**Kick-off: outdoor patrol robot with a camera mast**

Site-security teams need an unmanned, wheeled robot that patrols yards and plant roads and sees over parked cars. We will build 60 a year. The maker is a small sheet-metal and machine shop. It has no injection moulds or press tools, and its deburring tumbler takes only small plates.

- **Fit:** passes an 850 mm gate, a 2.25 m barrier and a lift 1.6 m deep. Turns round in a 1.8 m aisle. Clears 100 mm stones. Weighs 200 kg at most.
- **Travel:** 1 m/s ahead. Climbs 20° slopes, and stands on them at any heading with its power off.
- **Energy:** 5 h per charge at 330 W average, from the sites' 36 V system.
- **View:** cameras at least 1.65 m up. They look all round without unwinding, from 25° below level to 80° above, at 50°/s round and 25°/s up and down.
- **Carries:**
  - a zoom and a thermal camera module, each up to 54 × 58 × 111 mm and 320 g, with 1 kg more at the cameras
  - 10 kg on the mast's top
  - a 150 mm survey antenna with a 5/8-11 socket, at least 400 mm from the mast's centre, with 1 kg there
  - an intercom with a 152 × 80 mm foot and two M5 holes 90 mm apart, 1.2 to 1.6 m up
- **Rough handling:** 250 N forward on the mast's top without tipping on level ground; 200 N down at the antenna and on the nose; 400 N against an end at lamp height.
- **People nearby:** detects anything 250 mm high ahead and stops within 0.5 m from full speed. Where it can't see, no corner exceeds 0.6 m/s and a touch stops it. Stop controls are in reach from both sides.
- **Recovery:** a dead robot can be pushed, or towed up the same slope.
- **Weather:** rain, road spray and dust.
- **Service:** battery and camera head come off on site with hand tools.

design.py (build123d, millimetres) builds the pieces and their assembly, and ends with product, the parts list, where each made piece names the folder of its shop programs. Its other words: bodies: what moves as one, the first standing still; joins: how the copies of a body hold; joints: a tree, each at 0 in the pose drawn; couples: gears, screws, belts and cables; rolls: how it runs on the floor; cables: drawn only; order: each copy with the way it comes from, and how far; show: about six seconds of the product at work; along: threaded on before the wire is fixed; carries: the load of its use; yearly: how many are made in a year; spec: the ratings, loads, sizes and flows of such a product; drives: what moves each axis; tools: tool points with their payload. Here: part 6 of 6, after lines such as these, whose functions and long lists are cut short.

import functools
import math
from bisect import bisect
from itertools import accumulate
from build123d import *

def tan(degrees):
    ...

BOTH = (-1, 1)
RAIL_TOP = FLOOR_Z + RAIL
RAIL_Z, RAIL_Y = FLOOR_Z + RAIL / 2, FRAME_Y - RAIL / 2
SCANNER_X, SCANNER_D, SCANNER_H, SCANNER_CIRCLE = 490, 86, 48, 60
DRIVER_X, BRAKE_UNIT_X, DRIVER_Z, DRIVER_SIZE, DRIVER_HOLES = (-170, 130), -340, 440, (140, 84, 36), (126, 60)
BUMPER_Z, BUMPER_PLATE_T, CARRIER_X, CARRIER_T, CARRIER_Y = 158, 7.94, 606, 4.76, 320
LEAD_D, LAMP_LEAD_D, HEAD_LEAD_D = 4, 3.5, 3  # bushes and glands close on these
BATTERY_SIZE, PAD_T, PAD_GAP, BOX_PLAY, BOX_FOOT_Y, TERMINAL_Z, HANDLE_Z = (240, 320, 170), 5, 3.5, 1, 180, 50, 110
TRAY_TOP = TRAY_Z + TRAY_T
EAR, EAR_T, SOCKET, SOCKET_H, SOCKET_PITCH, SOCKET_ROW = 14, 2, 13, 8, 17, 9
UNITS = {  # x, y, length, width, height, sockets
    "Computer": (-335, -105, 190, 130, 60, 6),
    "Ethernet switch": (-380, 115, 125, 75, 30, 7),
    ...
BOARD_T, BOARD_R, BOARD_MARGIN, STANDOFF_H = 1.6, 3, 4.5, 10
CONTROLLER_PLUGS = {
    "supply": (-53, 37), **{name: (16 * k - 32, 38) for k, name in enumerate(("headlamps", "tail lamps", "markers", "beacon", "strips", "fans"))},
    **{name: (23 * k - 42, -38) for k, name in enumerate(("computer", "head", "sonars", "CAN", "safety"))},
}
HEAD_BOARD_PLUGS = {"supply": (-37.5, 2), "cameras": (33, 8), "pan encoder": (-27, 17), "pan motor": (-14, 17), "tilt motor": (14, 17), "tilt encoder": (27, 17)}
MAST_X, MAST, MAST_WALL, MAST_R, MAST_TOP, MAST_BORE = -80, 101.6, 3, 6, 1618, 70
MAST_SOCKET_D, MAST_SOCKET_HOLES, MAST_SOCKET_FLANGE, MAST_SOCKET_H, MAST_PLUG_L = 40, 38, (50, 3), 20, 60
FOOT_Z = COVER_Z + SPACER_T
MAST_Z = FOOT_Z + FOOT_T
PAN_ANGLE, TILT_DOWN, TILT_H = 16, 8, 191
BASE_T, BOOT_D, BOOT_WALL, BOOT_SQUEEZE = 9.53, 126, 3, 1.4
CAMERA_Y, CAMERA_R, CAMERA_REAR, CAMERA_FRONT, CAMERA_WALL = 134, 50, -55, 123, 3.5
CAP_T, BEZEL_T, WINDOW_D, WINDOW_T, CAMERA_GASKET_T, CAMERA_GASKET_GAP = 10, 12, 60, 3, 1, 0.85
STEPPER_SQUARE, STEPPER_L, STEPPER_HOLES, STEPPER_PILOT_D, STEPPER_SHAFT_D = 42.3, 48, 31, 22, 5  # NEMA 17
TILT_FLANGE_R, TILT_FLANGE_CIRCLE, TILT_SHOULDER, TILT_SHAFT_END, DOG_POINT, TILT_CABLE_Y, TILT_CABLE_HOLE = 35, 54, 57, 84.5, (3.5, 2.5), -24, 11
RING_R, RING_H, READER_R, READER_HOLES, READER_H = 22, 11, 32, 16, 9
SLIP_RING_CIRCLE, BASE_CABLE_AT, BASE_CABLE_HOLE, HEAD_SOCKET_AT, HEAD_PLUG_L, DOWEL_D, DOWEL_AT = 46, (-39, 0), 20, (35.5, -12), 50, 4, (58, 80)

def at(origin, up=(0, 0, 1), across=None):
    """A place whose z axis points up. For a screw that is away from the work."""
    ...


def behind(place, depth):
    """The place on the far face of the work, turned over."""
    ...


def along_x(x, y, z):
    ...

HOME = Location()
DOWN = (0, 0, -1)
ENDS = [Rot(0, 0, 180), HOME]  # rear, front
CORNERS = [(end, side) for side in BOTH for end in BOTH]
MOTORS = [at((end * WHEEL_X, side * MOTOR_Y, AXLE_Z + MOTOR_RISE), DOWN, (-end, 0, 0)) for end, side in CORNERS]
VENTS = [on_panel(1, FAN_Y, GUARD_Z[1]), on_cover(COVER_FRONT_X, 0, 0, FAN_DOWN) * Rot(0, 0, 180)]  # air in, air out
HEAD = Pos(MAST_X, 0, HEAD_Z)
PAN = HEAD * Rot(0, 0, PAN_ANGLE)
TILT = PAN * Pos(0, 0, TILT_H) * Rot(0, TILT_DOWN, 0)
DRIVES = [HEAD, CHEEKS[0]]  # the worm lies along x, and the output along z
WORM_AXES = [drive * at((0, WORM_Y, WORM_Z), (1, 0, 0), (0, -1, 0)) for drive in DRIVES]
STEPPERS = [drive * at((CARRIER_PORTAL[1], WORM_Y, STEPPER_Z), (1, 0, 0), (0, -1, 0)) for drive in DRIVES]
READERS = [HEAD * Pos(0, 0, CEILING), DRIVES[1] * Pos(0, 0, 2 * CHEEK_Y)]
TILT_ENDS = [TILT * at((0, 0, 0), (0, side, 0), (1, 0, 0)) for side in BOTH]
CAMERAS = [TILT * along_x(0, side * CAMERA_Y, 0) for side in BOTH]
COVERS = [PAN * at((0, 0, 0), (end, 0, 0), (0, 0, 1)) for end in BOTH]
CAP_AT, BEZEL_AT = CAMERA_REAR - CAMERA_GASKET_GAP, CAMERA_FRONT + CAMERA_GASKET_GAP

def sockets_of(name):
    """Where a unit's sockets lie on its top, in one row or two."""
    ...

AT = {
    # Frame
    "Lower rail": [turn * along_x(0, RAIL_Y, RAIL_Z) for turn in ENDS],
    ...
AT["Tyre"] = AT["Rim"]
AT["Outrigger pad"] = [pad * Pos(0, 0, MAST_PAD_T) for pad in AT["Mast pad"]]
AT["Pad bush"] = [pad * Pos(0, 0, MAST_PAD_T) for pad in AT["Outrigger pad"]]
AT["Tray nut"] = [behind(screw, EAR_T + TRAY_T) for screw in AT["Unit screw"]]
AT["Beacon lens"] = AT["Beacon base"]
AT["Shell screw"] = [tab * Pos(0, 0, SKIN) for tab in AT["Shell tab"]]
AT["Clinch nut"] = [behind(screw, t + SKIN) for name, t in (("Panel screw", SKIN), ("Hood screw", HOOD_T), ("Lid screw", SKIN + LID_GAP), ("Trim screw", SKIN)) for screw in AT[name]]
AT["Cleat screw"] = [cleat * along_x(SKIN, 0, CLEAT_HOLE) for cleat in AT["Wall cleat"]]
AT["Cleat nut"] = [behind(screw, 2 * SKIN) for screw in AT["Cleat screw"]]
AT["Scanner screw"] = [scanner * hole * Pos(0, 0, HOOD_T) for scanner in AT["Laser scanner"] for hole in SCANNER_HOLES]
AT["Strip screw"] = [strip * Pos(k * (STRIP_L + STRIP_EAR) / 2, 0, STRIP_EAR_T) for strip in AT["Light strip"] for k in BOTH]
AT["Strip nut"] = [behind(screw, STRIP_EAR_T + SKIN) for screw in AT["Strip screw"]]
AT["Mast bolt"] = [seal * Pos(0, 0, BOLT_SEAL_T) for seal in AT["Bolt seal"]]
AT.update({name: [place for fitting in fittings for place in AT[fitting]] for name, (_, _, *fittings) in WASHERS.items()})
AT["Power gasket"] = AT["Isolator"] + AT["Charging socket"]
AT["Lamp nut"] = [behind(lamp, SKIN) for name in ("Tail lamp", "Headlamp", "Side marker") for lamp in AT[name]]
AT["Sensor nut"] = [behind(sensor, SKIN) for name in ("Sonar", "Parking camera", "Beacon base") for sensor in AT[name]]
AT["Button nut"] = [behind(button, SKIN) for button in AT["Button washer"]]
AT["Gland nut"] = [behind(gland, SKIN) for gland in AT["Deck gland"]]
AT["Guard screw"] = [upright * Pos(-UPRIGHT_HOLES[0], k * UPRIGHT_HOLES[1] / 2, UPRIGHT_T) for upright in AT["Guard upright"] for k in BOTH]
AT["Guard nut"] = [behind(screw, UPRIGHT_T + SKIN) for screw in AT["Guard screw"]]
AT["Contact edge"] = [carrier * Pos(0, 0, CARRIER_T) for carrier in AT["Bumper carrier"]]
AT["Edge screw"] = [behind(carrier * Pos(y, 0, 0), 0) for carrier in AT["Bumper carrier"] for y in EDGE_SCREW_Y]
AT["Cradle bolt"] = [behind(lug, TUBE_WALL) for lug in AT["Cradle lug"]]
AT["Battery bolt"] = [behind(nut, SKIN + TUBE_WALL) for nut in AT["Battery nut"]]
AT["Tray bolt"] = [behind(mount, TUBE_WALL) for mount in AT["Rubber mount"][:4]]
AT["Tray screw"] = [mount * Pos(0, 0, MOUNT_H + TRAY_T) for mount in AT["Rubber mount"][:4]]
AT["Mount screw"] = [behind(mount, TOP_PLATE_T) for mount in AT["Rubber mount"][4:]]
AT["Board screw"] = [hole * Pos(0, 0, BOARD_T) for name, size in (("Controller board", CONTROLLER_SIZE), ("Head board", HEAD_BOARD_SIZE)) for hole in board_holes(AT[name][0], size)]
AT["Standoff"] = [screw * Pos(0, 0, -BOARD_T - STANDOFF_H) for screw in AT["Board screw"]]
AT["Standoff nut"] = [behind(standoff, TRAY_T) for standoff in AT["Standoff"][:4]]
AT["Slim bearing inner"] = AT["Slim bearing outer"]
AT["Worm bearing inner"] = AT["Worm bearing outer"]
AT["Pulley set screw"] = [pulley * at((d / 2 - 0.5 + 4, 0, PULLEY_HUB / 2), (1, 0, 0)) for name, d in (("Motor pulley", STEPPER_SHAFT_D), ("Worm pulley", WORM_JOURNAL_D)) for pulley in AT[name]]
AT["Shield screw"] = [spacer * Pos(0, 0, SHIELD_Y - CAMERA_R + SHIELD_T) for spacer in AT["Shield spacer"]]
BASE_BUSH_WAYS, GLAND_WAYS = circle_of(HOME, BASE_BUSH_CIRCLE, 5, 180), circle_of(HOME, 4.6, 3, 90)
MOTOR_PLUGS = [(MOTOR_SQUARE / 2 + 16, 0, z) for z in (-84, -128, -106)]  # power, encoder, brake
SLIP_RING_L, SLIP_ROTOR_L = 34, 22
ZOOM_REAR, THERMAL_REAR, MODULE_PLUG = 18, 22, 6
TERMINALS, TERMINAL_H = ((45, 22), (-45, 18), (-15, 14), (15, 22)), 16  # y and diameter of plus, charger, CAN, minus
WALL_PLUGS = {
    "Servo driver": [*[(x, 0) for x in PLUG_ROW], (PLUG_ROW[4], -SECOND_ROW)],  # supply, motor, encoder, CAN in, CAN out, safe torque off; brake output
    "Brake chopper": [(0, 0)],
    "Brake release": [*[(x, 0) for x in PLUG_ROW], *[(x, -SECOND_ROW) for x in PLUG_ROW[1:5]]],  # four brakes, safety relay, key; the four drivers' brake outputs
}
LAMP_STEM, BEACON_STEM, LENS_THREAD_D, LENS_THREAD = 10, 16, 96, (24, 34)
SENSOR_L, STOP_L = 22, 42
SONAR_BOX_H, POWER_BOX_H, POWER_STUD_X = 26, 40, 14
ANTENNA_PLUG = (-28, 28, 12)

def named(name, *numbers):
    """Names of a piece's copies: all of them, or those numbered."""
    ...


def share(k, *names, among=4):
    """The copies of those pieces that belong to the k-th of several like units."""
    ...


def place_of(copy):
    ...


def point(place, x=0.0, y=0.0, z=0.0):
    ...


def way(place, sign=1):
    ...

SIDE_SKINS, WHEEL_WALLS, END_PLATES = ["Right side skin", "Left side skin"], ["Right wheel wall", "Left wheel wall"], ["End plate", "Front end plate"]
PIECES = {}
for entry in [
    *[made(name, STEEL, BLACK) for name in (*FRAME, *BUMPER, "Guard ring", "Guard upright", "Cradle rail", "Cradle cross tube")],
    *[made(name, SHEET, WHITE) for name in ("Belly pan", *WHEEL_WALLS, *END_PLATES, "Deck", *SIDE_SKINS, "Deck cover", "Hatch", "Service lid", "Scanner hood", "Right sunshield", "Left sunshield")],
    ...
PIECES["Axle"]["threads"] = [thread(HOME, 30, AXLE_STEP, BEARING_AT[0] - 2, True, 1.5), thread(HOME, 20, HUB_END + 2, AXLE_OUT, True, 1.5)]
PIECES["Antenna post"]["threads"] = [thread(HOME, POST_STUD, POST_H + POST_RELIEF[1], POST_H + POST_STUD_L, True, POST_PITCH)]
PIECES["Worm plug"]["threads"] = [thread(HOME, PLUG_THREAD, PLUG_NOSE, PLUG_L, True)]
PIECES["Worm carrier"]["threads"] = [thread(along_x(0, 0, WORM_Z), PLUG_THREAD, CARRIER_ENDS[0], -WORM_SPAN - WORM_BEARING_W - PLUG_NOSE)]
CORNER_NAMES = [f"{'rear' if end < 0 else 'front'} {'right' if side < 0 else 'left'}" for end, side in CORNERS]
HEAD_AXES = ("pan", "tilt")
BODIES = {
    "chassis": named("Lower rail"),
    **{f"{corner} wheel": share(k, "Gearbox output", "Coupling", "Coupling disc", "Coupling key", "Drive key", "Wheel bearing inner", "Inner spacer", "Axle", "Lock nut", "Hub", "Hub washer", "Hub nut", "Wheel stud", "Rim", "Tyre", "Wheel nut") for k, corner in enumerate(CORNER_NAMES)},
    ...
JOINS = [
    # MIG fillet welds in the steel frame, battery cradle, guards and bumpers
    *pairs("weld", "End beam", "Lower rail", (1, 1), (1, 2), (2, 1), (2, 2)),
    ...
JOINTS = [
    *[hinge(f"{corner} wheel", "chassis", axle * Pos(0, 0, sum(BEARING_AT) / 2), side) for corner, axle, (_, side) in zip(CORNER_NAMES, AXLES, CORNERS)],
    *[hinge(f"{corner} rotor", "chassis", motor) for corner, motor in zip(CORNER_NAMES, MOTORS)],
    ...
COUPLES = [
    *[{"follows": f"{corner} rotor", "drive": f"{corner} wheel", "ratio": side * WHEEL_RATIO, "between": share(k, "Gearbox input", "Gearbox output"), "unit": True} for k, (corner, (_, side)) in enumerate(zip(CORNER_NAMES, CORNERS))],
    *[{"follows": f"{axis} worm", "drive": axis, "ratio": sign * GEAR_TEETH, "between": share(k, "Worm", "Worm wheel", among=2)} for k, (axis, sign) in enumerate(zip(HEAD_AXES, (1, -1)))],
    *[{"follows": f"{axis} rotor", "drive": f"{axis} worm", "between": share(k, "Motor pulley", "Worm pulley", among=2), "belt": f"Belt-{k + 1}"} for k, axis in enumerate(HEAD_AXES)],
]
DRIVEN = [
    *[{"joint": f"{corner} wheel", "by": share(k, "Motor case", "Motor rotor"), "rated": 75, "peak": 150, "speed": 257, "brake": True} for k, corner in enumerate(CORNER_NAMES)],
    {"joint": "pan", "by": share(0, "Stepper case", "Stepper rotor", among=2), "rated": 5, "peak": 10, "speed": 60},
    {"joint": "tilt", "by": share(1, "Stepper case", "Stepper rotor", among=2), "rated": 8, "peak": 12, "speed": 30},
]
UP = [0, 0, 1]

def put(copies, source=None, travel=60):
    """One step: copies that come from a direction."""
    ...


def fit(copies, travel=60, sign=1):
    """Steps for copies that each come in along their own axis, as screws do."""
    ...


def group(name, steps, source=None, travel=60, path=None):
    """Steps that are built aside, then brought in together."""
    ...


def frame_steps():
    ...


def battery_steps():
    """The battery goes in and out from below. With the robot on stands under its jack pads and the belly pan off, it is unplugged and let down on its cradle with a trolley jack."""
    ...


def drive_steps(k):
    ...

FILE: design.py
def wheel_steps(k):
    out = (0, CORNERS[k][1], 0)
    one = lambda *names: share(k, *names)
    return [
        *fit(one("Drive key"), 30), *group(f"{CORNER_NAMES[k]} flange", [*put(one("Hub")), *fit(one("Wheel stud"))], out), *fit(one("Hub washer")), *fit(one("Hub nut")),
        *put(one("Rim", "Tyre"), out, 130), *fit(one("Wheel nut")),
    ]


def bumper_steps(k):
    out = (BOTH[k], 0, 0)
    one = lambda *names: share(k, *names, among=2)
    scanner = [*put(named("Scanner shelf"), out), *put(named("Laser scanner", 2), out, 120), *fit(one("Scanner screw"), 30)]
    steps = [
        *put(one("Bumper plate")), *put(one("Bumper stub"), out), *put(one("Bumper stay"), UP), *put(one("Bumper leg"), out), *put(one("Bumper carrier"), out), *put(one("Bumper hoop"), UP),
        *put(one("Jack pad"), DOWN), *(scanner if k else []), *put(one("Contact edge"), out), *fit(one("Edge screw"), 30),
    ]
    cleats = [step for n in (2 * k + 1, 2 * k + 2) for step in group(f"wall cleat {n}", [*put(named("Wall cleat", n)), *fit(named("Cleat nut", n), 12)], way(AT["Wall cleat"][n - 1]))]
    plate = [*put(named(END_PLATES[k])), *cleats, *(fit(named("Plate grommet")) if k else [])]
    return [*group(f"end plate {k + 1}", plate, out, 120), *fit(one("End plate screw"), 30), *fit(one("Panel seal"), 30), *group(f"bumper {k + 1}", steps, out, 120), *fit(one("Bumper bolt"), 70), *fit(one("Beam bush"), 50)]


def tray_steps():
    steps = [
        *put(named("Tray")), *fit(named("Tray nut") + named("Standoff nut"), 12), *[step for name in UNITS for step in put(named(name), UP)], *fit(named("Unit screw"), 90),
        *fit(named("Standoff")[:4]), *fit(named("Controller board")), *fit(named("Board screw")[:4]),
    ]
    return [*fit(named("Rubber mount")[:4]), *fit(named("Tray bolt"), 50), *group("tray", steps, (-1, 0, 0), 1000), *fit(named("Tray screw"), 200)]


def wall_steps(k):
    one = lambda *names: share(k, *names, among=2)
    steps = [*put(named(WHEEL_WALLS[k])), *fit(one("Servo driver") + named(("Brake chopper", "Brake release")[k])), *fit(one("Driver screw")), *fit(one("Grommet"))]
    return [*group(f"wall {k + 1}", steps, (0, BOTH[k], 0), 160), *fit(one("Wall screw") + named("Cleat screw", k + 1, k + 3)), *put(one("Wall seal"), UP, 350)]


def shell_steps():
    brackets = [step for k in (1, 2) for step in group(f"trim bracket {k}", [*put(named("Trim bracket", k)), *fit(named("Clinch nut", 22 + k), 12)], DOWN)]
    steps = [
        *put(named("Deck")), *[step for side, skin in zip(BOTH, SIDE_SKINS) for step in put(named(skin), (0, side, 0))],
        *fit(named("Clinch nut")[:22], 12), *put(named("Arch trim", 1), (0, 1, 0), 100), *put(named("Arch trim", 2), (0, -1, 0), 100), *brackets, *fit(named("Skin stay")),
        *fit(named("Marker washer") + named("Sensor washer", 7, 8) + named("Button washer") + named("Gland washer") + named("Beacon washer")),
        *fit(named("Side marker") + named("Sonar", 7, 8) + named("Stop button") + named("Reset button") + named("Release key") + named("Deck gland")), *put(named("Beacon base") + named("Beacon lens"), UP),
        *fit(named("Lamp nut", 5, 6) + named("Sensor nut", 7, 8, 11) + named("Button nut") + named("Gland nut")), *put(named("Cover gasket") + named("Lid gasket"), UP),
    ]
    return [*group("shell", steps, UP, 600), *fit(named("Shell screw") + named("Stay screw")), *fit(named("Service lid")), *fit(named("Lid screw"))]


def vent_steps(k):
    one = lambda *names: share(k, *names, among=2)
    return [*fit(one("Fan filter")), *put(one("Fan"), way(VENTS[k], -1)), *fit(one("Fan screw"))]


def panel_steps(k):
    out = (BOTH[k], 0, 0)
    one = lambda *names: share(k, *names, among=2)
    panel, lamp, boxes, screw = (("Rear panel", "Tail lamp", ["Sonar controller"], "Sonar controller screw"), ("Front panel", "Headlamp", ["Power gasket", "Isolator", "Charging socket"], "Power screw"))[k]
    guard = [*put(one("Guard ring")), *[{**put([copy], (-BOTH[k], 0, 0))[0], "turn": {"at": point(place_of(copy)), "axis": [1, 0, 0], "angle": 40}} for copy in one("Guard upright")]]
    steps = [
        *put(named(panel)), *fit(one("Lamp washer") + named("Sensor washer")[3 * k:3 * k + 3] + named("Sensor washer", 9 + k)), *fit(named(lamp) + named("Sonar")[3 * k:3 * k + 3] + one("Parking camera")),
        *fit(named("Lamp nut")[2 * k:2 * k + 2] + named("Sensor nut")[3 * k:3 * k + 3] + named("Sensor nut", 9 + k)),
        *[step for box in boxes for step in fit(named(box))], *fit(named(screw)), *group(f"guard {k + 1}", guard, out), *fit(one("Guard screw")), *fit(one("Guard nut")), *(vent_steps(0) if k else []),
    ]
    return [*group(panel.lower(), steps, out, 250), *fit(one("Panel screw") + ([] if k else named("Trim screw")))]


def mast_steps():
    hood = [*put(named("Scanner hood")), *put(named("Laser scanner", 1), DOWN), *fit(share(0, "Scanner screw", among=2))]
    cover = [
        *put(named("Deck cover")), *fit(named("Strip nut"), 12), *fit(named("Hatch frame"), 30), *fit(named("Light strip")), *fit(named("Strip screw")), *vent_steps(1),
        *fit(named("Hatch gasket")), *fit(named("Hatch spacer")), *fit(named("Hatch")), *fit(named("Hatch knob") + named("Hatch screw")),
    ]
    spacer = [*put(named("Mast spacer")), *put(named("Mast O-ring", 1), DOWN), *put(named("Mast O-ring", 2), UP)]
    mast = [
        *put(named("Mast foot")), *put(named("Mast tube"), UP), *put(named("Mast top plate"), UP), *fit(named("Boot collar")), *fit(named("Mast pad")), *fit(named("Pad bush") + named("Whip bush") + named("Mast screw"), 25),
        *fit(named("Mast socket")), *fit(named("Socket screw")),
    ]
    outrigger = [
        *put(named("Outrigger pad")), *fit(named("Outrigger shelf")), *put(named("Outrigger brace"), (-1, 0, 0)), *put(named("Outrigger boom"), UP), *put(named("Tip plate"), UP),
        *fit(named("Antenna post")), *fit(named("Boom plug")), *fit(named("Satellite antenna")), *fit(named("Intercom")), *fit(named("Intercom screw") + named("Earth screw")),
    ]
    return [
        *group("hood", hood, UP), *fit(named("Hood screw")), *group("cover", cover, path=[[0, 0, 15], [11, 0, 0], [0, 0, 200]]), *group("spacer", spacer, UP), *group("mast", mast, UP, 100),
        *[{"put": [bolt], "path": [[0, 0, 50], [2 * (place_of(bolt).position.X - MAST_X), 2 * place_of(bolt).position.Y, 0]]} for bolt in named("Bolt seal") + named("Mast bolt")],
        {"put": named("Whip antenna"), "path": [[0, 0, 15], [0, -120, 0]]}, *group("outrigger", outrigger, (-1, 0, 0)), *fit(named("Outrigger screw"), 30),
        *fit(named("Rubber mount")[4:]), *fit(named("Mount screw"), 30), *fit(named("Boot")),
    ]

def worm_drive_steps(k):
    """Worm, stepper and belt in their carrier, which slides into mesh, is pinned from below and screwed down."""
    one = lambda *names: share(k, *names, among=2)
    ahead, back, aside = way(WORM_AXES[k]), way(WORM_AXES[k], -1), point(Rot(DRIVES[k].orientation), y=1)
    worm = [*put(one("Worm")), *put(bearing("Worm", 2 * k + 1), back), *put(bearing("Worm", 2 * k + 2), ahead)]
    steps = [
        *put(one("Worm carrier")), *group(f"{HEAD_AXES[k]} worm shaft", worm, back, 100), *fit(one("Worm plug")), *fit(one("Jack screw"), 20),
        {"put": one("Stepper case", "Stepper rotor"), "path": [[2.2 * v for v in back], [60 * v for v in aside]]}, *fit(one("Stepper screw")),
        *put(one("Motor pulley", "Worm pulley"), ahead), *fit(named("Pulley set screw", k + 1, k + 3), 10),
        {"put": one("Belt"), "in_place": "wound"},  # an endless belt, slipped over the pulleys with the stepper slid up and then drawn tight
    ]
    return [*group(f"{HEAD_AXES[k]} drive", steps, aside, 60), *fit(one("Carrier dowel"), 30, -1), *fit(one("Plate screw"))]


def bearing(name, number):
    return named(f"{name} bearing outer", number) + named(f"{name} bearing inner", number)


def cheek_steps(k):
    one = lambda *names: share(k, *names, among=2)
    return [*put(named(("Cheek", "Idler cheek")[k])), *fit(one("Seal seat")), *fit(one("Seat screw")), *fit(one("Seat O-ring"), sign=-1)]


def head_steps():
    """The head is built and tried on the bench. Its plug is drawn 150 mm up out of the mast and mated there; then it goes down on four bolts."""
    left, right = way(DRIVES[1]), way(DRIVES[1], -1)
    pedestal = [*put(named("Pedestal")), *put(named("Encoder head", 1), DOWN, 100), *fit(named("Encoder screw", 1, 2), 100), *fit(named("Test plug"), 20)]
    turntable = [*put(named("Turntable")), *put(named("Face seal", 1), DOWN), *put(named("Neck O-ring"), UP)]
    idler = [*cheek_steps(1), *put(named("Wave spring", 2), right), *put(named("Encoder head", 2), right), *fit(named("Encoder screw", 3, 4))]
    yoke = [
        *cheek_steps(0), *fit(named("Stop dowel"), 30), *put(bearing("Slim", 2), left), *put(named("Tilt shaft"), left), *fit(named("Stop pin"), 30), *fit(named("Shaft key", 3), 30),
        *put(named("Worm wheel", 2), left, 100), *put(named("Tilt spacer"), left, 80), *put(named("Encoder ring", 2), left), *put(bearing("Slim", 3), left), *worm_drive_steps(1), *group("idler cheek", idler, left),
        *[{"put": [key], "path": [[4 * v for v in way(place_of(key))], [30 * v for v in out]]} for key, out in zip(named("Shaft key", 4, 5), (right, left))],
    ]
    steps = [
        *put(named("Head base")), *fit(named("Head dowel")), *fit(named("Head socket") + named("Base bush")), *put(bearing("Slim", 1), UP), *put(named("Spindle"), UP), *fit(named("Shaft key", 1), 30),
        *put(named("Worm wheel", 1), UP, 80), *put(named("Encoder ring", 1), UP, 80), *put(bearing("Spindle", 1), UP), *put(named("Wave spring", 1), UP), *fit(named("Shaft key", 2), 30),
        *put(named("Slip ring stator") + named("Slip ring rotor"), DOWN), *fit(named("Slip ring screw")), *fit(named("Slip ring set screw"), 20), *worm_drive_steps(0),
        *fit(named("Standoff")[4:], 20), {"put": named("Head board"), "path": [[0, 0, 3], [0, -60, 0]]}, *fit(named("Board screw")[4:], 20),
        *group("pedestal", pedestal, UP, 130), *fit(named("Pedestal screw")),
        *group("turntable", turntable, UP), *fit(named("Spindle washer")), *fit(named("Spindle nut")), *group("yoke", yoke, UP), *fit(named("Cheek screw")),
        *fit(named("Head cover", 1), 100), *put(named("Crown gasket") + named("Neck gasket"), way(COVERS[1]), 100), *fit(named("Head cover", 2), 100), *fit(named("Cover screw")),
    ]
    return [*group("head", steps, UP, 100), *fit(named("Head bolt"))]


def camera_steps(k):
    one = lambda *names: share(k, *names, among=2)
    tube, module, window, shield = (("Right camera tube", "Zoom camera", "Glass window", "Right sunshield"), ("Left camera tube", "Thermal camera", "Germanium window", "Left sunshield"))[k]
    ahead, back, inward, up = way(CAMERAS[k]), way(CAMERAS[k], -1), way(TILT_ENDS[k], -1), way(TILT)
    gaskets = one("Camera gasket")
    insert = [*put(one("Rear cap")), *put(gaskets[:1], ahead), *put(one("Sled"), ahead), *fit(one("Sled screw")), *put(named(module), up), *fit(one("Module screw")), *fit(one("Desiccant"))]
    front = [*put(one("Bezel")), *put(named(window), ahead), *put(one("Lens pad"), back)]
    steps = [
        *put(named(tube)), *fit(one("Camera bush"), 20), *put(one("Tilt flange"), inward), *fit(one("Flange screw")), *put(named("Face seal", k + 2), inward), *group(f"camera insert {k + 1}", insert, back, 200),
        *put(gaskets[1:], ahead), *group(f"camera front {k + 1}", front, ahead), *fit(one("Cap screw")), *fit(one("Shield spacer")), *put(named(shield), up, 80), *fit(one("Shield screw")),
    ]
    return [*group(f"camera {k + 1}", steps, way(TILT_ENDS[k])), *fit(one("Flange set screw"), 100)]


def each(steps, count):
    return [step for k in range(count) for step in steps(k)]


ORDER = [
    *frame_steps(), *battery_steps(), *each(drive_steps, 4), *each(bumper_steps, 2), *group("belly pan", [*put(named("Belly pan")), *fit(named("Drain valve"))], DOWN), *fit(named("Pan screw")),
    *tray_steps(), *each(wall_steps, 2), *shell_steps(), *each(panel_steps, 2), *each(wheel_steps, 4), *mast_steps(), *head_steps(), *each(camera_steps, 2),
]

# ---------------------------------------------------------------- Cables

BEND_DIAMETERS = 3.2
LOOP_R, LOOP_Z, LOOP_PITCH, LOOP_TURNS = 38, 1030, 80, 2  # the service loop in the mast
MAST_WAYS = {  # through the mast's socket; the first five go on to the head's
    "supply": (0, -10), "motors": (10, -10), "bus": (10, 0), "zoom": (10, 10), "thermal": (0, 10),
    "satellite": (0, 0), "radio": (-10, -10), "intercom supply": (-10, 0), "intercom": (-10, 10),
}


def socket(name, k):
    x, y, _, _, high, _ = UNITS[name]
    return Pos(x, y, TRAY_TOP + high + SOCKET_H) * Pos(*sockets_of(name)[k])


def plug(name, shift=0):
    return AT["Controller board"][0] * Pos(*CONTROLLER_PLUGS[name], BOARD_T) * Pos(2 * shift, 0, 0)


def head_plug(name, shift=0):
    return AT["Head board"][0] * Pos(*HEAD_BOARD_PLUGS[name], BOARD_T) * Pos(0, 3.5 * shift, 0)


def terminal(k):
    return along_x(BATTERY_SIZE[0] / 2 + TERMINAL_H, TERMINALS[k][0], RAIL_TOP + TERMINAL_Z)


def stud(name, side):
    return AT[name][0] * Pos(side * POWER_STUD_X, 0, POWER_BOX_H)


def wall_plug(name, n, k=0):
    return AT[name][k] * Pos(*WALL_PLUGS[name][n], DRIVER_SIZE[2])


def driver(k, n):
    return wall_plug("Servo driver", n, k)


def motor(k, n):
    return MOTORS[k] * along_x(*MOTOR_PLUGS[n])


def sonar_port(n):
    return AT["Sonar controller"][0] * Pos(9 * (n - 4), 0, SONAR_BOX_H)


def back(name, k, depth):
    return behind(AT[name][k], depth)


def edge_lead(k):
    return ENDS[k] * at((CARRIER_X + CARRIER_T, 0, RAIL_Z), (-1, 0, 0))


def scanner(k, n=0):
    """Supply, Ethernet and safety outputs; or the one lead that has both supply and outputs."""
    return AT["Laser scanner"][n] * at((-SCANNER_D / 2 - 10, *((0, -8), (-4, -13), (4, -13), (0, -12))[k]), (-1, 0, 0))


def fan(k):
    return AT["Fan"][k] * at((40, 25, 20), (1, 0, 0))


def mast_way(name, above=False):
    return at((MAST_X + MAST_WAYS[name][0], MAST_WAYS[name][1], MAST_Z + MAST_SOCKET_H if above else FOOT_Z - MAST_PLUG_L), UP if above else DOWN)


def head_way(name, inside=False):
    turn = 72 * list(MAST_WAYS).index(name) - 144
    return HEAD * at(Vector(*HEAD_SOCKET_AT, 0 if inside else -BASE_T - HEAD_PLUG_L) + Vector(5 if inside else 3.8, 0).rotate(Axis.Z, turn), UP if inside else DOWN)


def stator(x, y):
    return behind(AT["Slip ring stator"][0] * Pos(x, y, 0), SLIP_RING_L)


def rotor(x, y):
    return AT["Slip ring rotor"][0] * Pos(x, y, SLIP_ROTOR_L)


def stepper(k):
    return STEPPERS[k] * at((-STEPPER_SQUARE / 2 - 3, 0, -STEPPER_L), DOWN)


def reader(k):
    return READERS[k] * at((-13, -READER_R - 4, -READER_H / 2), (-1, 0, 0))


def rounded(d, corners, bodies):
    """The points of a cable that runs through corners, with a bend at each."""
    ways = [(b - a).normalized() for a, b in zip(corners, corners[1:])]
    points = [(bodies[0], corners[0], ways[0])]
    for body, corner, before, after in zip(bodies[1:], corners[1:], ways, ways[1:]):
        reach = BEND_DIAMETERS * d * tan(before.get_angle(after) / 2)
        points += [(body, corner - before * reach, before), (body, corner + after * reach, after)]
    points.append((bodies[-1], corners[-1], ways[-1]))
    return [[body, [round(v, 2) for v in spot], [round(v, 4) + 0 for v in heading]] for (body, spot, heading), last in zip(points, [None, *points]) if not last or (spot - last[1]).length > 0.5]


def run(start, moves, end, frame):
    """Corners from one place to another. A move names its axes and where the last goes to; the others, and one with no number, go to the end's own value. n goes straight out of the start."""
    corners, goal = [(frame.inverse() * start).position], tuple((frame.inverse() * end).position)
    for move in moves.split():
        axes = move.rstrip("-.0123456789")
        if axes == "n":
            corners.append((frame.inverse() * start * Pos(0, 0, float(move[1:]))).position)
        else:
            to = {**dict(zip("xyz", goal)), **({axes[-1]: float(move[len(axes):])} if move != axes else {})}
            corners.append(Vector(*[to[axis] if axis in axes else value for axis, value in zip("xyz", corners[-1])]))
    return [(frame * Pos(corner)).position for corner in corners]


def cable(d, colour, corners, body="chassis"):
    return {"d": d, "finish": f"{colour} rubber", "through": rounded(d, corners, [body] * len(corners))}


def lead(d, colour, start, moves, end, frame=HOME):
    return cable(d, colour, run(start, moves, end, frame), "pan" if frame is PAN else "chassis")


def low_scanner_lead(moves, end):
    """Straight back from the scanner and through the grommet in the front end plate."""
    grommet = AT["Plate grommet"][0]
    return cable(LAMP_LEAD_D, "yellow", [scanner(3, 1).position, (grommet * Pos(0, 0, 9)).position, *run(behind(grommet, 0), moves, end, HOME)[1:]])


def mast_lead(k, colour):
    """Up the mast to the head's plug. It is left untied and lies in a loose coil, which lets the plug be drawn 150 mm out of the boot."""
    name, sides = list(MAST_WAYS)[k], 5
    start, end = mast_way(name, True), head_way(name)
    coil = [Pos(MAST_X, 0, LOOP_Z + LOOP_PITCH * n / sides) * Rot(0, 0, 360 * (n + k - 2) / sides) * Pos(LOOP_R, 0, 0) for n in range(LOOP_TURNS * sides + 1)]
    above = Pos(start.position.X, start.position.Y, coil[-1].position.Z + 60)
    return cable(LEAD_D, colour, [*run(start, f"z{LOOP_Z - 50}", end, HOME), *[corner.position for corner in coil], *run(above, "z1460 xyz1560 z", end, HOME)])


def slip_ring_lead(colour, start, above, k, below, end):
    """Across the pedestal, down through a way of the base's bush, and up into the slip ring's stator."""
    way_down = AT["Base bush"][0] * BASE_BUSH_WAYS[k] * Pos(0, 0, -BASE_T)
    return cable(HEAD_LEAD_D, colour, [*run(start, above, way_down, HEAD), *run(way_down, below, end, HEAD)[1:]])


def camera_lead(k, start, moves, rear):
    """Up the spindle, in a slack loop over the tilt shaft, and along its bore to a camera."""
    y = TILT_CABLE_Y + 2 * BOTH[k]
    fixed = run(start, moves, PAN * Pos(-40 - 4 * k, y, TILT_H + 38), PAN)
    moving = [(TILT * Pos(*spot)).position for spot in ((0, y, 42), (0, y, 0), (0, BOTH[k] * CAMERA_Y, 0))] + [(CAMERAS[k] * Pos(0, 0, rear - MODULE_PLUG)).position]
    return {"d": HEAD_LEAD_D, "finish": "blue rubber", "through": rounded(HEAD_LEAD_D, fixed + moving, ["pan"] * len(fixed) + ["tilt"] * len(moving))}


CABLES = [
    # Battery to fuse block, contactors and drive fuses
    lead(8, "red", terminal(0), "x240 y z x", stud("Isolator", 1)),
    lead(8, "red", stud("Isolator", -1), "x330 y z615 x z", socket("Fuse block", 5)),
    lead(8, "black", terminal(3), "x240 z515 x300 z605 y110 x y z", socket("Fuse block", 4)),
    lead(8, "red", socket("Fuse block", 0), "z630 x y z", socket("Contactor", 1)),
    lead(8, "red", socket("Contactor", 4), "z630 x z", socket("Second contactor", 0)),
    lead(8, "red", socket("Second contactor", 4), "z630 x345 y x z", socket("Drive fuses", 6)),
    lead(8, "black", socket("Fuse block", 3), "z635 x150 y x z", socket("Drive fuses", 5)),
    lead(LEAD_D, "red", socket("Second contactor", 1), "z630 y x z", socket("Precharge resistor", 0)),
    lead(LEAD_D, "red", socket("Second contactor", 3), "z640 x y z", socket("Precharge resistor", 1)),
    lead(7, "orange", terminal(1), "x245 y z x", stud("Charging socket", 1)),
    lead(7, "orange", socket("Drive fuses", 0), "z605 x y20 z y", wall_plug("Brake chopper", 0)),
    # Supply, motor and encoder for each wheel drive
    lead(7, "orange", socket("Drive fuses", 1), "z605 y20 x z y", driver(0, 0)),
    lead(7, "orange", socket("Drive fuses", 3), "z605 y-85 x y-220 z485 y-175 z y", driver(1, 0)),
    lead(7, "orange", socket("Drive fuses", 2), "z605 y30 x-175 z x y", driver(2, 0)),
    lead(7, "orange", socket("Drive fuses", 4), "z620 y90 x315 z x y", driver(3, 0)),
    lead(7, "orange", driver(0, 1), "y-100 z355 y z x", motor(0, 0)),
    lead(7, "orange", driver(1, 1), "y z485 x200 z x", motor(1, 0)),
    lead(7, "orange", driver(2, 1), "y z485 x-200 z x", motor(2, 0)),
    lead(7, "orange", driver(3, 1), "y z355 x220 z x", motor(3, 0)),
    lead(6, "green", driver(0, 2), "y z490 x-220 z x", motor(0, 1)),
    lead(6, "green", driver(1, 2), "y-95 z495 y x220 z x", motor(1, 1)),
    lead(6, "green", driver(2, 2), "y95 z495 y x-220 z x", motor(2, 1)),
    lead(6, "green", driver(3, 2), "y z490 x220 z x", motor(3, 1)),
    # CAN
    lead(LEAD_D, "purple", plug("CAN"), "z570 y z470 x y-170 z y", driver(1, 3)),
    lead(LEAD_D, "purple", driver(1, 4), "y-185 z410 x z y", driver(0, 3)),
    lead(LEAD_D, "purple", driver(0, 4), "y20 x y", driver(2, 3)),
    lead(LEAD_D, "purple", driver(2, 4), "y185 z410 x z y", driver(3, 3)),
    lead(LEAD_D, "purple", driver(3, 4), "y x150 z x", terminal(2)),
    # Converters and what they feed
    lead(5, "orange", socket("Fuse block", 1), "z610 y100 x y z", socket("Converter 24 V", 3)),
    lead(5, "orange", socket("Fuse block", 2), "z600 y90 x y z", socket("Converter 12 V", 6)),
    lead(LEAD_D, "black", socket("Converter 24 V", 2), "z630 y x z", socket("Safety relay", 9)),
    lead(LEAD_D, "black", socket("Converter 12 V", 0), "z615 y85 x z585 y z", socket("Ethernet switch", 6)),
    lead(LEAD_D, "black", socket("Converter 12 V", 1), "z595 y x z", socket("Radio", 2)),
    lead(LEAD_D, "black", socket("Converter 12 V", 2), "z595 y-35 x z625 y z", socket("Computer", 5)),
    lead(LEAD_D, "black", socket("Converter 12 V", 3), "z595 y x z", socket("Navigation unit", 2)),
    lead(LEAD_D, "black", socket("Converter 12 V", 4), "z615 x-55 y x z", plug("supply")),
    lead(LAMP_LEAD_D, "black", socket("Converter 24 V", 1), "z660 y62.3 x310 z y x", scanner(0)),
    # Stop circuit: its inputs
    lead(LEAD_D, "yellow", socket("Safety relay", 6), "z650 x295 y x z", back("Stop button", 0, STOP_L)),
    lead(LEAD_D, "yellow", socket("Safety relay", 14), "z635 y-70 x355 y x z", back("Stop button", 1, STOP_L)),
    lead(LEAD_D, "yellow", socket("Safety relay", 13), "z650 xy z", back("Reset button", 0, STOP_L)),
    lead(LEAD_D, "yellow", socket("Safety relay", 2), "z635 x-365 y z190 x-440 z x", edge_lead(0)),
    lead(LEAD_D, "yellow", socket("Safety relay", 8), "z630 x440 y z x", edge_lead(1)),
    lead(LAMP_LEAD_D, "yellow", socket("Safety relay", 16), "z680 x312 y58.8 z y x", scanner(2)),
    low_scanner_lead("n40 z645 y x z", socket("Safety relay", 7)),
    # Stop circuit: contactors, safe torque off, the head's motors, brakes
    lead(LEAD_D, "yellow", socket("Safety relay", 12), "z645 y x z", socket("Contactor", 2)),
    lead(LEAD_D, "yellow", socket("Safety relay", 15), "z645 xy z", socket("Second contactor", 2)),
    lead(5, "yellow", socket("Safety relay", 1), "z635 y x z475 y-165 z y", driver(0, 5)),
    lead(5, "yellow", socket("Safety relay", 5), "z635 y-215 z y-180 x y", driver(1, 5)),
    lead(5, "yellow", socket("Safety relay", 3), "z650 x y40 z y", driver(2, 5)),
    lead(5, "yellow", socket("Safety relay", 4), "z635 y-195 z495 x y180 z y", driver(3, 5)),
    lead(LEAD_D, "yellow", socket("Safety relay", 10), "z645 x-100 z675 x y z", mast_way("motors")),
    lead(LEAD_D, "yellow", socket("Safety relay", 0), "z630 y-175 z570 x y z", plug("safety")),
    lead(LEAD_D, "yellow", socket("Safety relay", 11), "z645 y70 x y40 z y", wall_plug("Brake release", 4)),
    lead(LEAD_D, "yellow", back("Release key", 0, STOP_L), "z575 x y215 z485 y185 z y", wall_plug("Brake release", 5)),
    lead(LEAD_D, "yellow", wall_plug("Brake release", 0), "y100 z400 x-220 z y x", motor(0, 2)),
    lead(LEAD_D, "yellow", wall_plug("Brake release", 1), "y120 z400 x220 z y x", motor(1, 2)),
    lead(LEAD_D, "yellow", wall_plug("Brake release", 2), "y90 z400 x-230 z y x", motor(2, 2)),
    lead(LEAD_D, "yellow", wall_plug("Brake release", 3), "y110 z400 x230 z y x", motor(3, 2)),
    # Each driver's brake output
    lead(LAMP_LEAD_D, "yellow", driver(0, 6), "y-160 z492 x y150 z y", wall_plug("Brake release", 8)),
    lead(LAMP_LEAD_D, "yellow", driver(1, 6), "y-130 z500 x y160 z y", wall_plug("Brake release", 7)),
    lead(LAMP_LEAD_D, "yellow", driver(2, 6), "y170 z492 x z y", wall_plug("Brake release", 6)),
    lead(LAMP_LEAD_D, "yellow", driver(3, 6), "y180 z500 x z y", wall_plug("Brake release", 9)),
    # Computer and network
    lead(LEAD_D, "blue", socket("Computer", 1), "z630 x y z", socket("Ethernet switch", 0)),
    lead(LEAD_D, "blue", socket("Radio", 0), "z600 x z", socket("Ethernet switch", 5)),
    lead(LEAD_D, "grey", socket("Computer", 4), "z615 y-140 x y z", socket("Navigation unit", 0)),
    lead(LEAD_D, "grey", socket("Computer", 3), "z615 y x z", plug("computer")),
    lead(LEAD_D, "grey", socket("Computer", 0), "z615 y z x", back("Parking camera", 0, SENSOR_L)),
    lead(LEAD_D, "grey", socket("Computer", 2), "z615 y-35 z585 x545 z y x", back("Parking camera", 1, SENSOR_L)),
    lead(LAMP_LEAD_D, "blue", socket("Ethernet switch", 4), "z665 y58.8 x308 z y x", scanner(1)),
    # Lamps and fans
    lead(LAMP_LEAD_D, "black", plug("headlamps", -1), "z570 y-205 z x510 y-275 x555 y x", back("Headlamp", 0, LAMP_STEM)),
    lead(LAMP_LEAD_D, "black", plug("headlamps", 1), "z575 y25 x510 z y275 x555 y x", back("Headlamp", 1, LAMP_STEM)),
    lead(LAMP_LEAD_D, "black", plug("tail lamps", -1), "z620 x-510 z y-275 x-555 y x", back("Tail lamp", 0, LAMP_STEM)),
    lead(LAMP_LEAD_D, "black", plug("tail lamps", 1), "z570 y-5 x-510 z540 y220 z y275 x-555 y x", back("Tail lamp", 1, LAMP_STEM)),
    lead(LAMP_LEAD_D, "black", plug("markers", -1), "z y-205 x460 y-300 x y", back("Side marker", 0, LAMP_STEM)),
    lead(LAMP_LEAD_D, "black", plug("markers", 1), "z595 y35 x460 z y300 x y", back("Side marker", 1, LAMP_STEM)),
    lead(LAMP_LEAD_D, "black", plug("beacon"), "z675 y x z", back("Beacon base", 0, BEACON_STEM)),
    lead(LAMP_LEAD_D, "black", back("Light strip", 0, 0), "n22 z640 x y z", plug("strips", -1)),
    lead(LAMP_LEAD_D, "black", back("Light strip", 1, 0), "n22 z615 x y-45 z570 y z", plug("strips", 1)),
    lead(LAMP_LEAD_D, "black", plug("fans", -1), "z700 x20 z y55 x y", fan(1)),
    lead(LAMP_LEAD_D, "black", plug("fans", 1), "z570 x535 y-12 x y", fan(0)),
    # Sonars
    lead(LEAD_D, "grey", sonar_port(4), "x y-195 z570 y z", plug("sonars")),
    lead(LAMP_LEAD_D, "grey", sonar_port(8), "x-510 z480 y z x", back("Sonar", 0, SENSOR_L)),
    lead(LAMP_LEAD_D, "grey", sonar_port(0), "x-540 z395 y z x", back("Sonar", 1, SENSOR_L)),
    lead(LAMP_LEAD_D, "grey", sonar_port(1), "x-510 z480 y z x", back("Sonar", 2, SENSOR_L)),
    lead(LAMP_LEAD_D, "grey", sonar_port(7), "x-165 z455 x510 z480 y z x", back("Sonar", 3, SENSOR_L)),
    lead(LAMP_LEAD_D, "grey", sonar_port(5), "x20 z395 x545 y z x", back("Sonar", 4, SENSOR_L)),
    lead(LAMP_LEAD_D, "grey", sonar_port(3), "x510 z480 y z x", back("Sonar", 5, SENSOR_L)),
    lead(LAMP_LEAD_D, "grey", sonar_port(6), "x y-220 z600 y-285 z y", back("Sonar", 6, SENSOR_L)),
    lead(LAMP_LEAD_D, "grey", sonar_port(2), "x y220 z600 y285 z y", back("Sonar", 7, SENSOR_L)),
    # To the mast's socket
    lead(LEAD_D, "black", socket("Converter 24 V", 0), "z655 x-115 y x z", mast_way("supply")),
    lead(LEAD_D, "grey", plug("head"), "z660 x y z", mast_way("bus")),
    lead(LEAD_D, "blue", socket("Ethernet switch", 2), "z620 y x z", mast_way("zoom")),
    lead(LEAD_D, "blue", socket("Ethernet switch", 3), "z640 y x z", mast_way("thermal")),
    lead(LEAD_D, "white", socket("Navigation unit", 1), "z640 y x z", mast_way("satellite")),
    lead(LEAD_D, "white", socket("Radio", 1), "z630 x y-40 z675 y z", mast_way("radio")),
    lead(LEAD_D, "black", socket("Converter 12 V", 5), "z660 x y z", mast_way("intercom supply")),
    lead(LEAD_D, "blue", socket("Ethernet switch", 1), "z710 x z675 y z", mast_way("intercom")),
    # In the mast; the satellite antenna's lead has a drip loop
    *[mast_lead(k, colour) for k, colour in enumerate(("black", "yellow", "grey", "blue", "blue"))],
    lead(LEAD_D, "white", mast_way("satellite", True), "z1400 x-110 z1468 x-612 z1430 y x z", behind(AT["Satellite antenna"][0] * Pos(*ANTENNA_PLUG), 0)),
    lead(LEAD_D, "white", mast_way("radio", True), "z965 y z x", AT["Whip antenna"][0] * along_x(12, 0, 7)),
    *[lead(LEAD_D, colour, mast_way(name, True), "z1100 yz1160 z1238 x z", behind(AT["Intercom"][0] * Pos(0, 2.2 * side, 0), 0)) for name, colour, side in (("intercom supply", "black", -1), ("intercom", "blue", 1))],
    # In the pedestal
    lead(HEAD_LEAD_D, "black", head_way("supply", True), "z x8 z32 y x z", head_plug("supply", -1), HEAD),
    lead(HEAD_LEAD_D, "yellow", head_way("motors", True), "z16 x14 z36 x y z", head_plug("supply"), HEAD),
    lead(HEAD_LEAD_D, "grey", head_way("bus", True), "z28 y x z", head_plug("supply", 1), HEAD),
    slip_ring_lead("blue", head_way("zoom", True), "z20 y-30 x y", 1, "z-58 xy z", stator(0, -7)),
    slip_ring_lead("blue", head_way("thermal", True), "z28 y-30 x y", 3, "z-54 xy z", stator(4, 3.5)),
    lead(HEAD_LEAD_D, "orange", head_plug("pan motor"), "z44 x-44 y z x", stepper(0), HEAD),
    lead(2.5, "green", head_plug("pan encoder"), "z40 y-52 z y x", reader(0), HEAD),
    slip_ring_lead("orange", head_plug("tilt motor"), "z48 x y", 4, "z-58 xy z", stator(0, 7)),
    slip_ring_lead("green", head_plug("tilt encoder"), "z24 x47 y-48 x y", 0, "z-58 x z", stator(-6, 0)),
    slip_ring_lead("black", head_plug("cameras"), "z24 x-20.5 y-12 xy", 2, "z-54 xy z", stator(4, -3.5)),
    # Beyond the slip ring
    lead(HEAD_LEAD_D, "orange", rotor(2, -2), "z x-34 y x", stepper(1), PAN),
    lead(2.5, "green", rotor(2, 2), "z125 y x-25 z x", reader(1), PAN),
    camera_lead(0, rotor(-2, -2), "z125 x y z", ZOOM_REAR),
    camera_lead(1, rotor(-2, 2), "z125 x y z", THERMAL_REAR),
]

product = {
    "name": "Outdoor patrol robot with camera mast",
    "yearly": 60,
    "pieces": PIECES,
    "bodies": BODIES,
    # Screws and plain nuts are set with threadlocker, the wheel studs with the permanent kind. Non-setting sealant closes the head's metal-to-metal faces, the end panels' laps and the screw holes in the skins.
    "joins": JOINS,
    "joints": JOINTS,
    "couples": COUPLES,
    "drives": DRIVEN,
    "rolls": {"along": [1, 0, 0], "wheels": [[f"{corner} wheel", f"Tyre-{k + 1}"] for k, corner in enumerate(CORNER_NAMES)]},
    "tools": [{"on": "Bezel-1", "at": point(CAMERAS[0], z=BEZEL_AT + BEZEL_T), "payload_kg": 1}],
    "carries": [{"on": ["Mast top plate-1"], "newtons": 100}, {"on": ["Tip plate-1"], "newtons": 10}],
    # Rails. 36 V: battery, through isolator and the 80 A fuse to two contactors in series and on to the drive fuses, 60 A at most, on 16 mm2. The charging socket goes to the battery's own protected port.
    #   The first contactor charges the drivers through the 10 ohm resistor, 4 A at most, and the second bridges it a second later. The chopper takes what the motors feed back.
    #   Each servo driver has a 25 A fuse and takes 13 A at full power, on 2 x 2.5 mm2; it feeds its motor (orange; 15 A rated, 30 A at the gearbox's limit) and reads its encoder (green).
    # 24 V, 6 A: converter behind a 10 A fuse, to the upper laser scanner, head board (logic and cameras) and safety controller, which feeds the low scanner and switches the contactors' coils, the brakes' supply and the head's motors.
    #   The head board has a 1.5 A driver for each stepper, 5 V and an SSI input for each encoder, and 24 V for the cameras. Tilt's leads and the cameras' take 18 ways of the slip ring.
    # 12 V, 12 A: converter behind a 10 A fuse, to computer, switch, radio, navigation unit, intercom and controller board.
    #   The controller board switches headlamps, tail lamps, markers, beacon, strips and fans (in at the front panel, out at the deck cover), and feeds the sonar controller, which reads the eight sonars.
    # 5 V: the computer's USB feeds both parking cameras.
    # Stop circuit (yellow), in two channels: either button drops both contactors, every driver's safe torque off input, the brakes' supply, and the head motors' 24 V, which has its own lead up the mast.
    #   The safety controller reads both mirror contacts, so a welded contactor blocks the next start, and starts again only when the reset button is pressed and let go.
    #   It reads each wheel's speed and direction through its driver, and stops the robot when any corner of it passes 0.5 m/s: in reverse, in a curve, or at 0.2 m/s of the tyres in a turn on the spot.
    #   From that speed the robot stops in 46 mm, within the 55 that a contact edge gives. A pressed edge stops it too, but then bars only travel towards that edge: it backs off at 0.1 m/s.
    #   The limit rises to 1.2 m/s only while all four wheels run forward, within 5 percent of each other, and both scanners report 1 m clear ahead; from 1.1 m/s the robot stops in 330 mm, response included.
    #   The low scanner's plane lies 195 mm above the ground, where it meets a child, a dog or a person lying down; the upper one's lies at 725.
    # Brakes: each has its own lead from the brake supply, which opens them only while the safety controller's release and all four drivers' brake outputs are on.
    #   With the drives cut, holding the release key opens the brakes from the backup battery, so that a dead robot can be pushed.
    # Data: CAN (purple) from the controller board through the drivers to the battery; Ethernet (blue), with a switch port, a lead and a slip ring channel for each camera; serial lines (grey); antenna leads (white).
    "cables": CABLES,
    "order": ORDER,
    "show": [
        {"move": {"roll": 800}, "seconds": 1.6},
        {"move": {"pan": -100, "tilt": 60}, "seconds": 1.4},
        {"light": True, "seconds": 0.4},
        {"move": {"pan": 110, "tilt": -20}, "seconds": 1.8},
        {"move": {"roll": 0, "pan": 0, "tilt": 0}, "seconds": 1.6},
    ],
    "spec": {
        "size": [1385, 740, 1920], "volts": 36, "watts": 330, "run_hours": 5,
        "grams": 155000,
        "loads": [
            {"on": "Mast top plate-1", "newtons": 250, "way": [1, 0, 0]},  # a push that nearly tips the robot
            {"on": "Tip plate-1", "newtons": 200, "way": list(DOWN)},
            {"on": "Scanner hood-1", "newtons": 200, "way": list(DOWN)},
            {"on": "Guard ring-1", "newtons": 400, "way": [1, 0, 0]},
        ],
    },
}
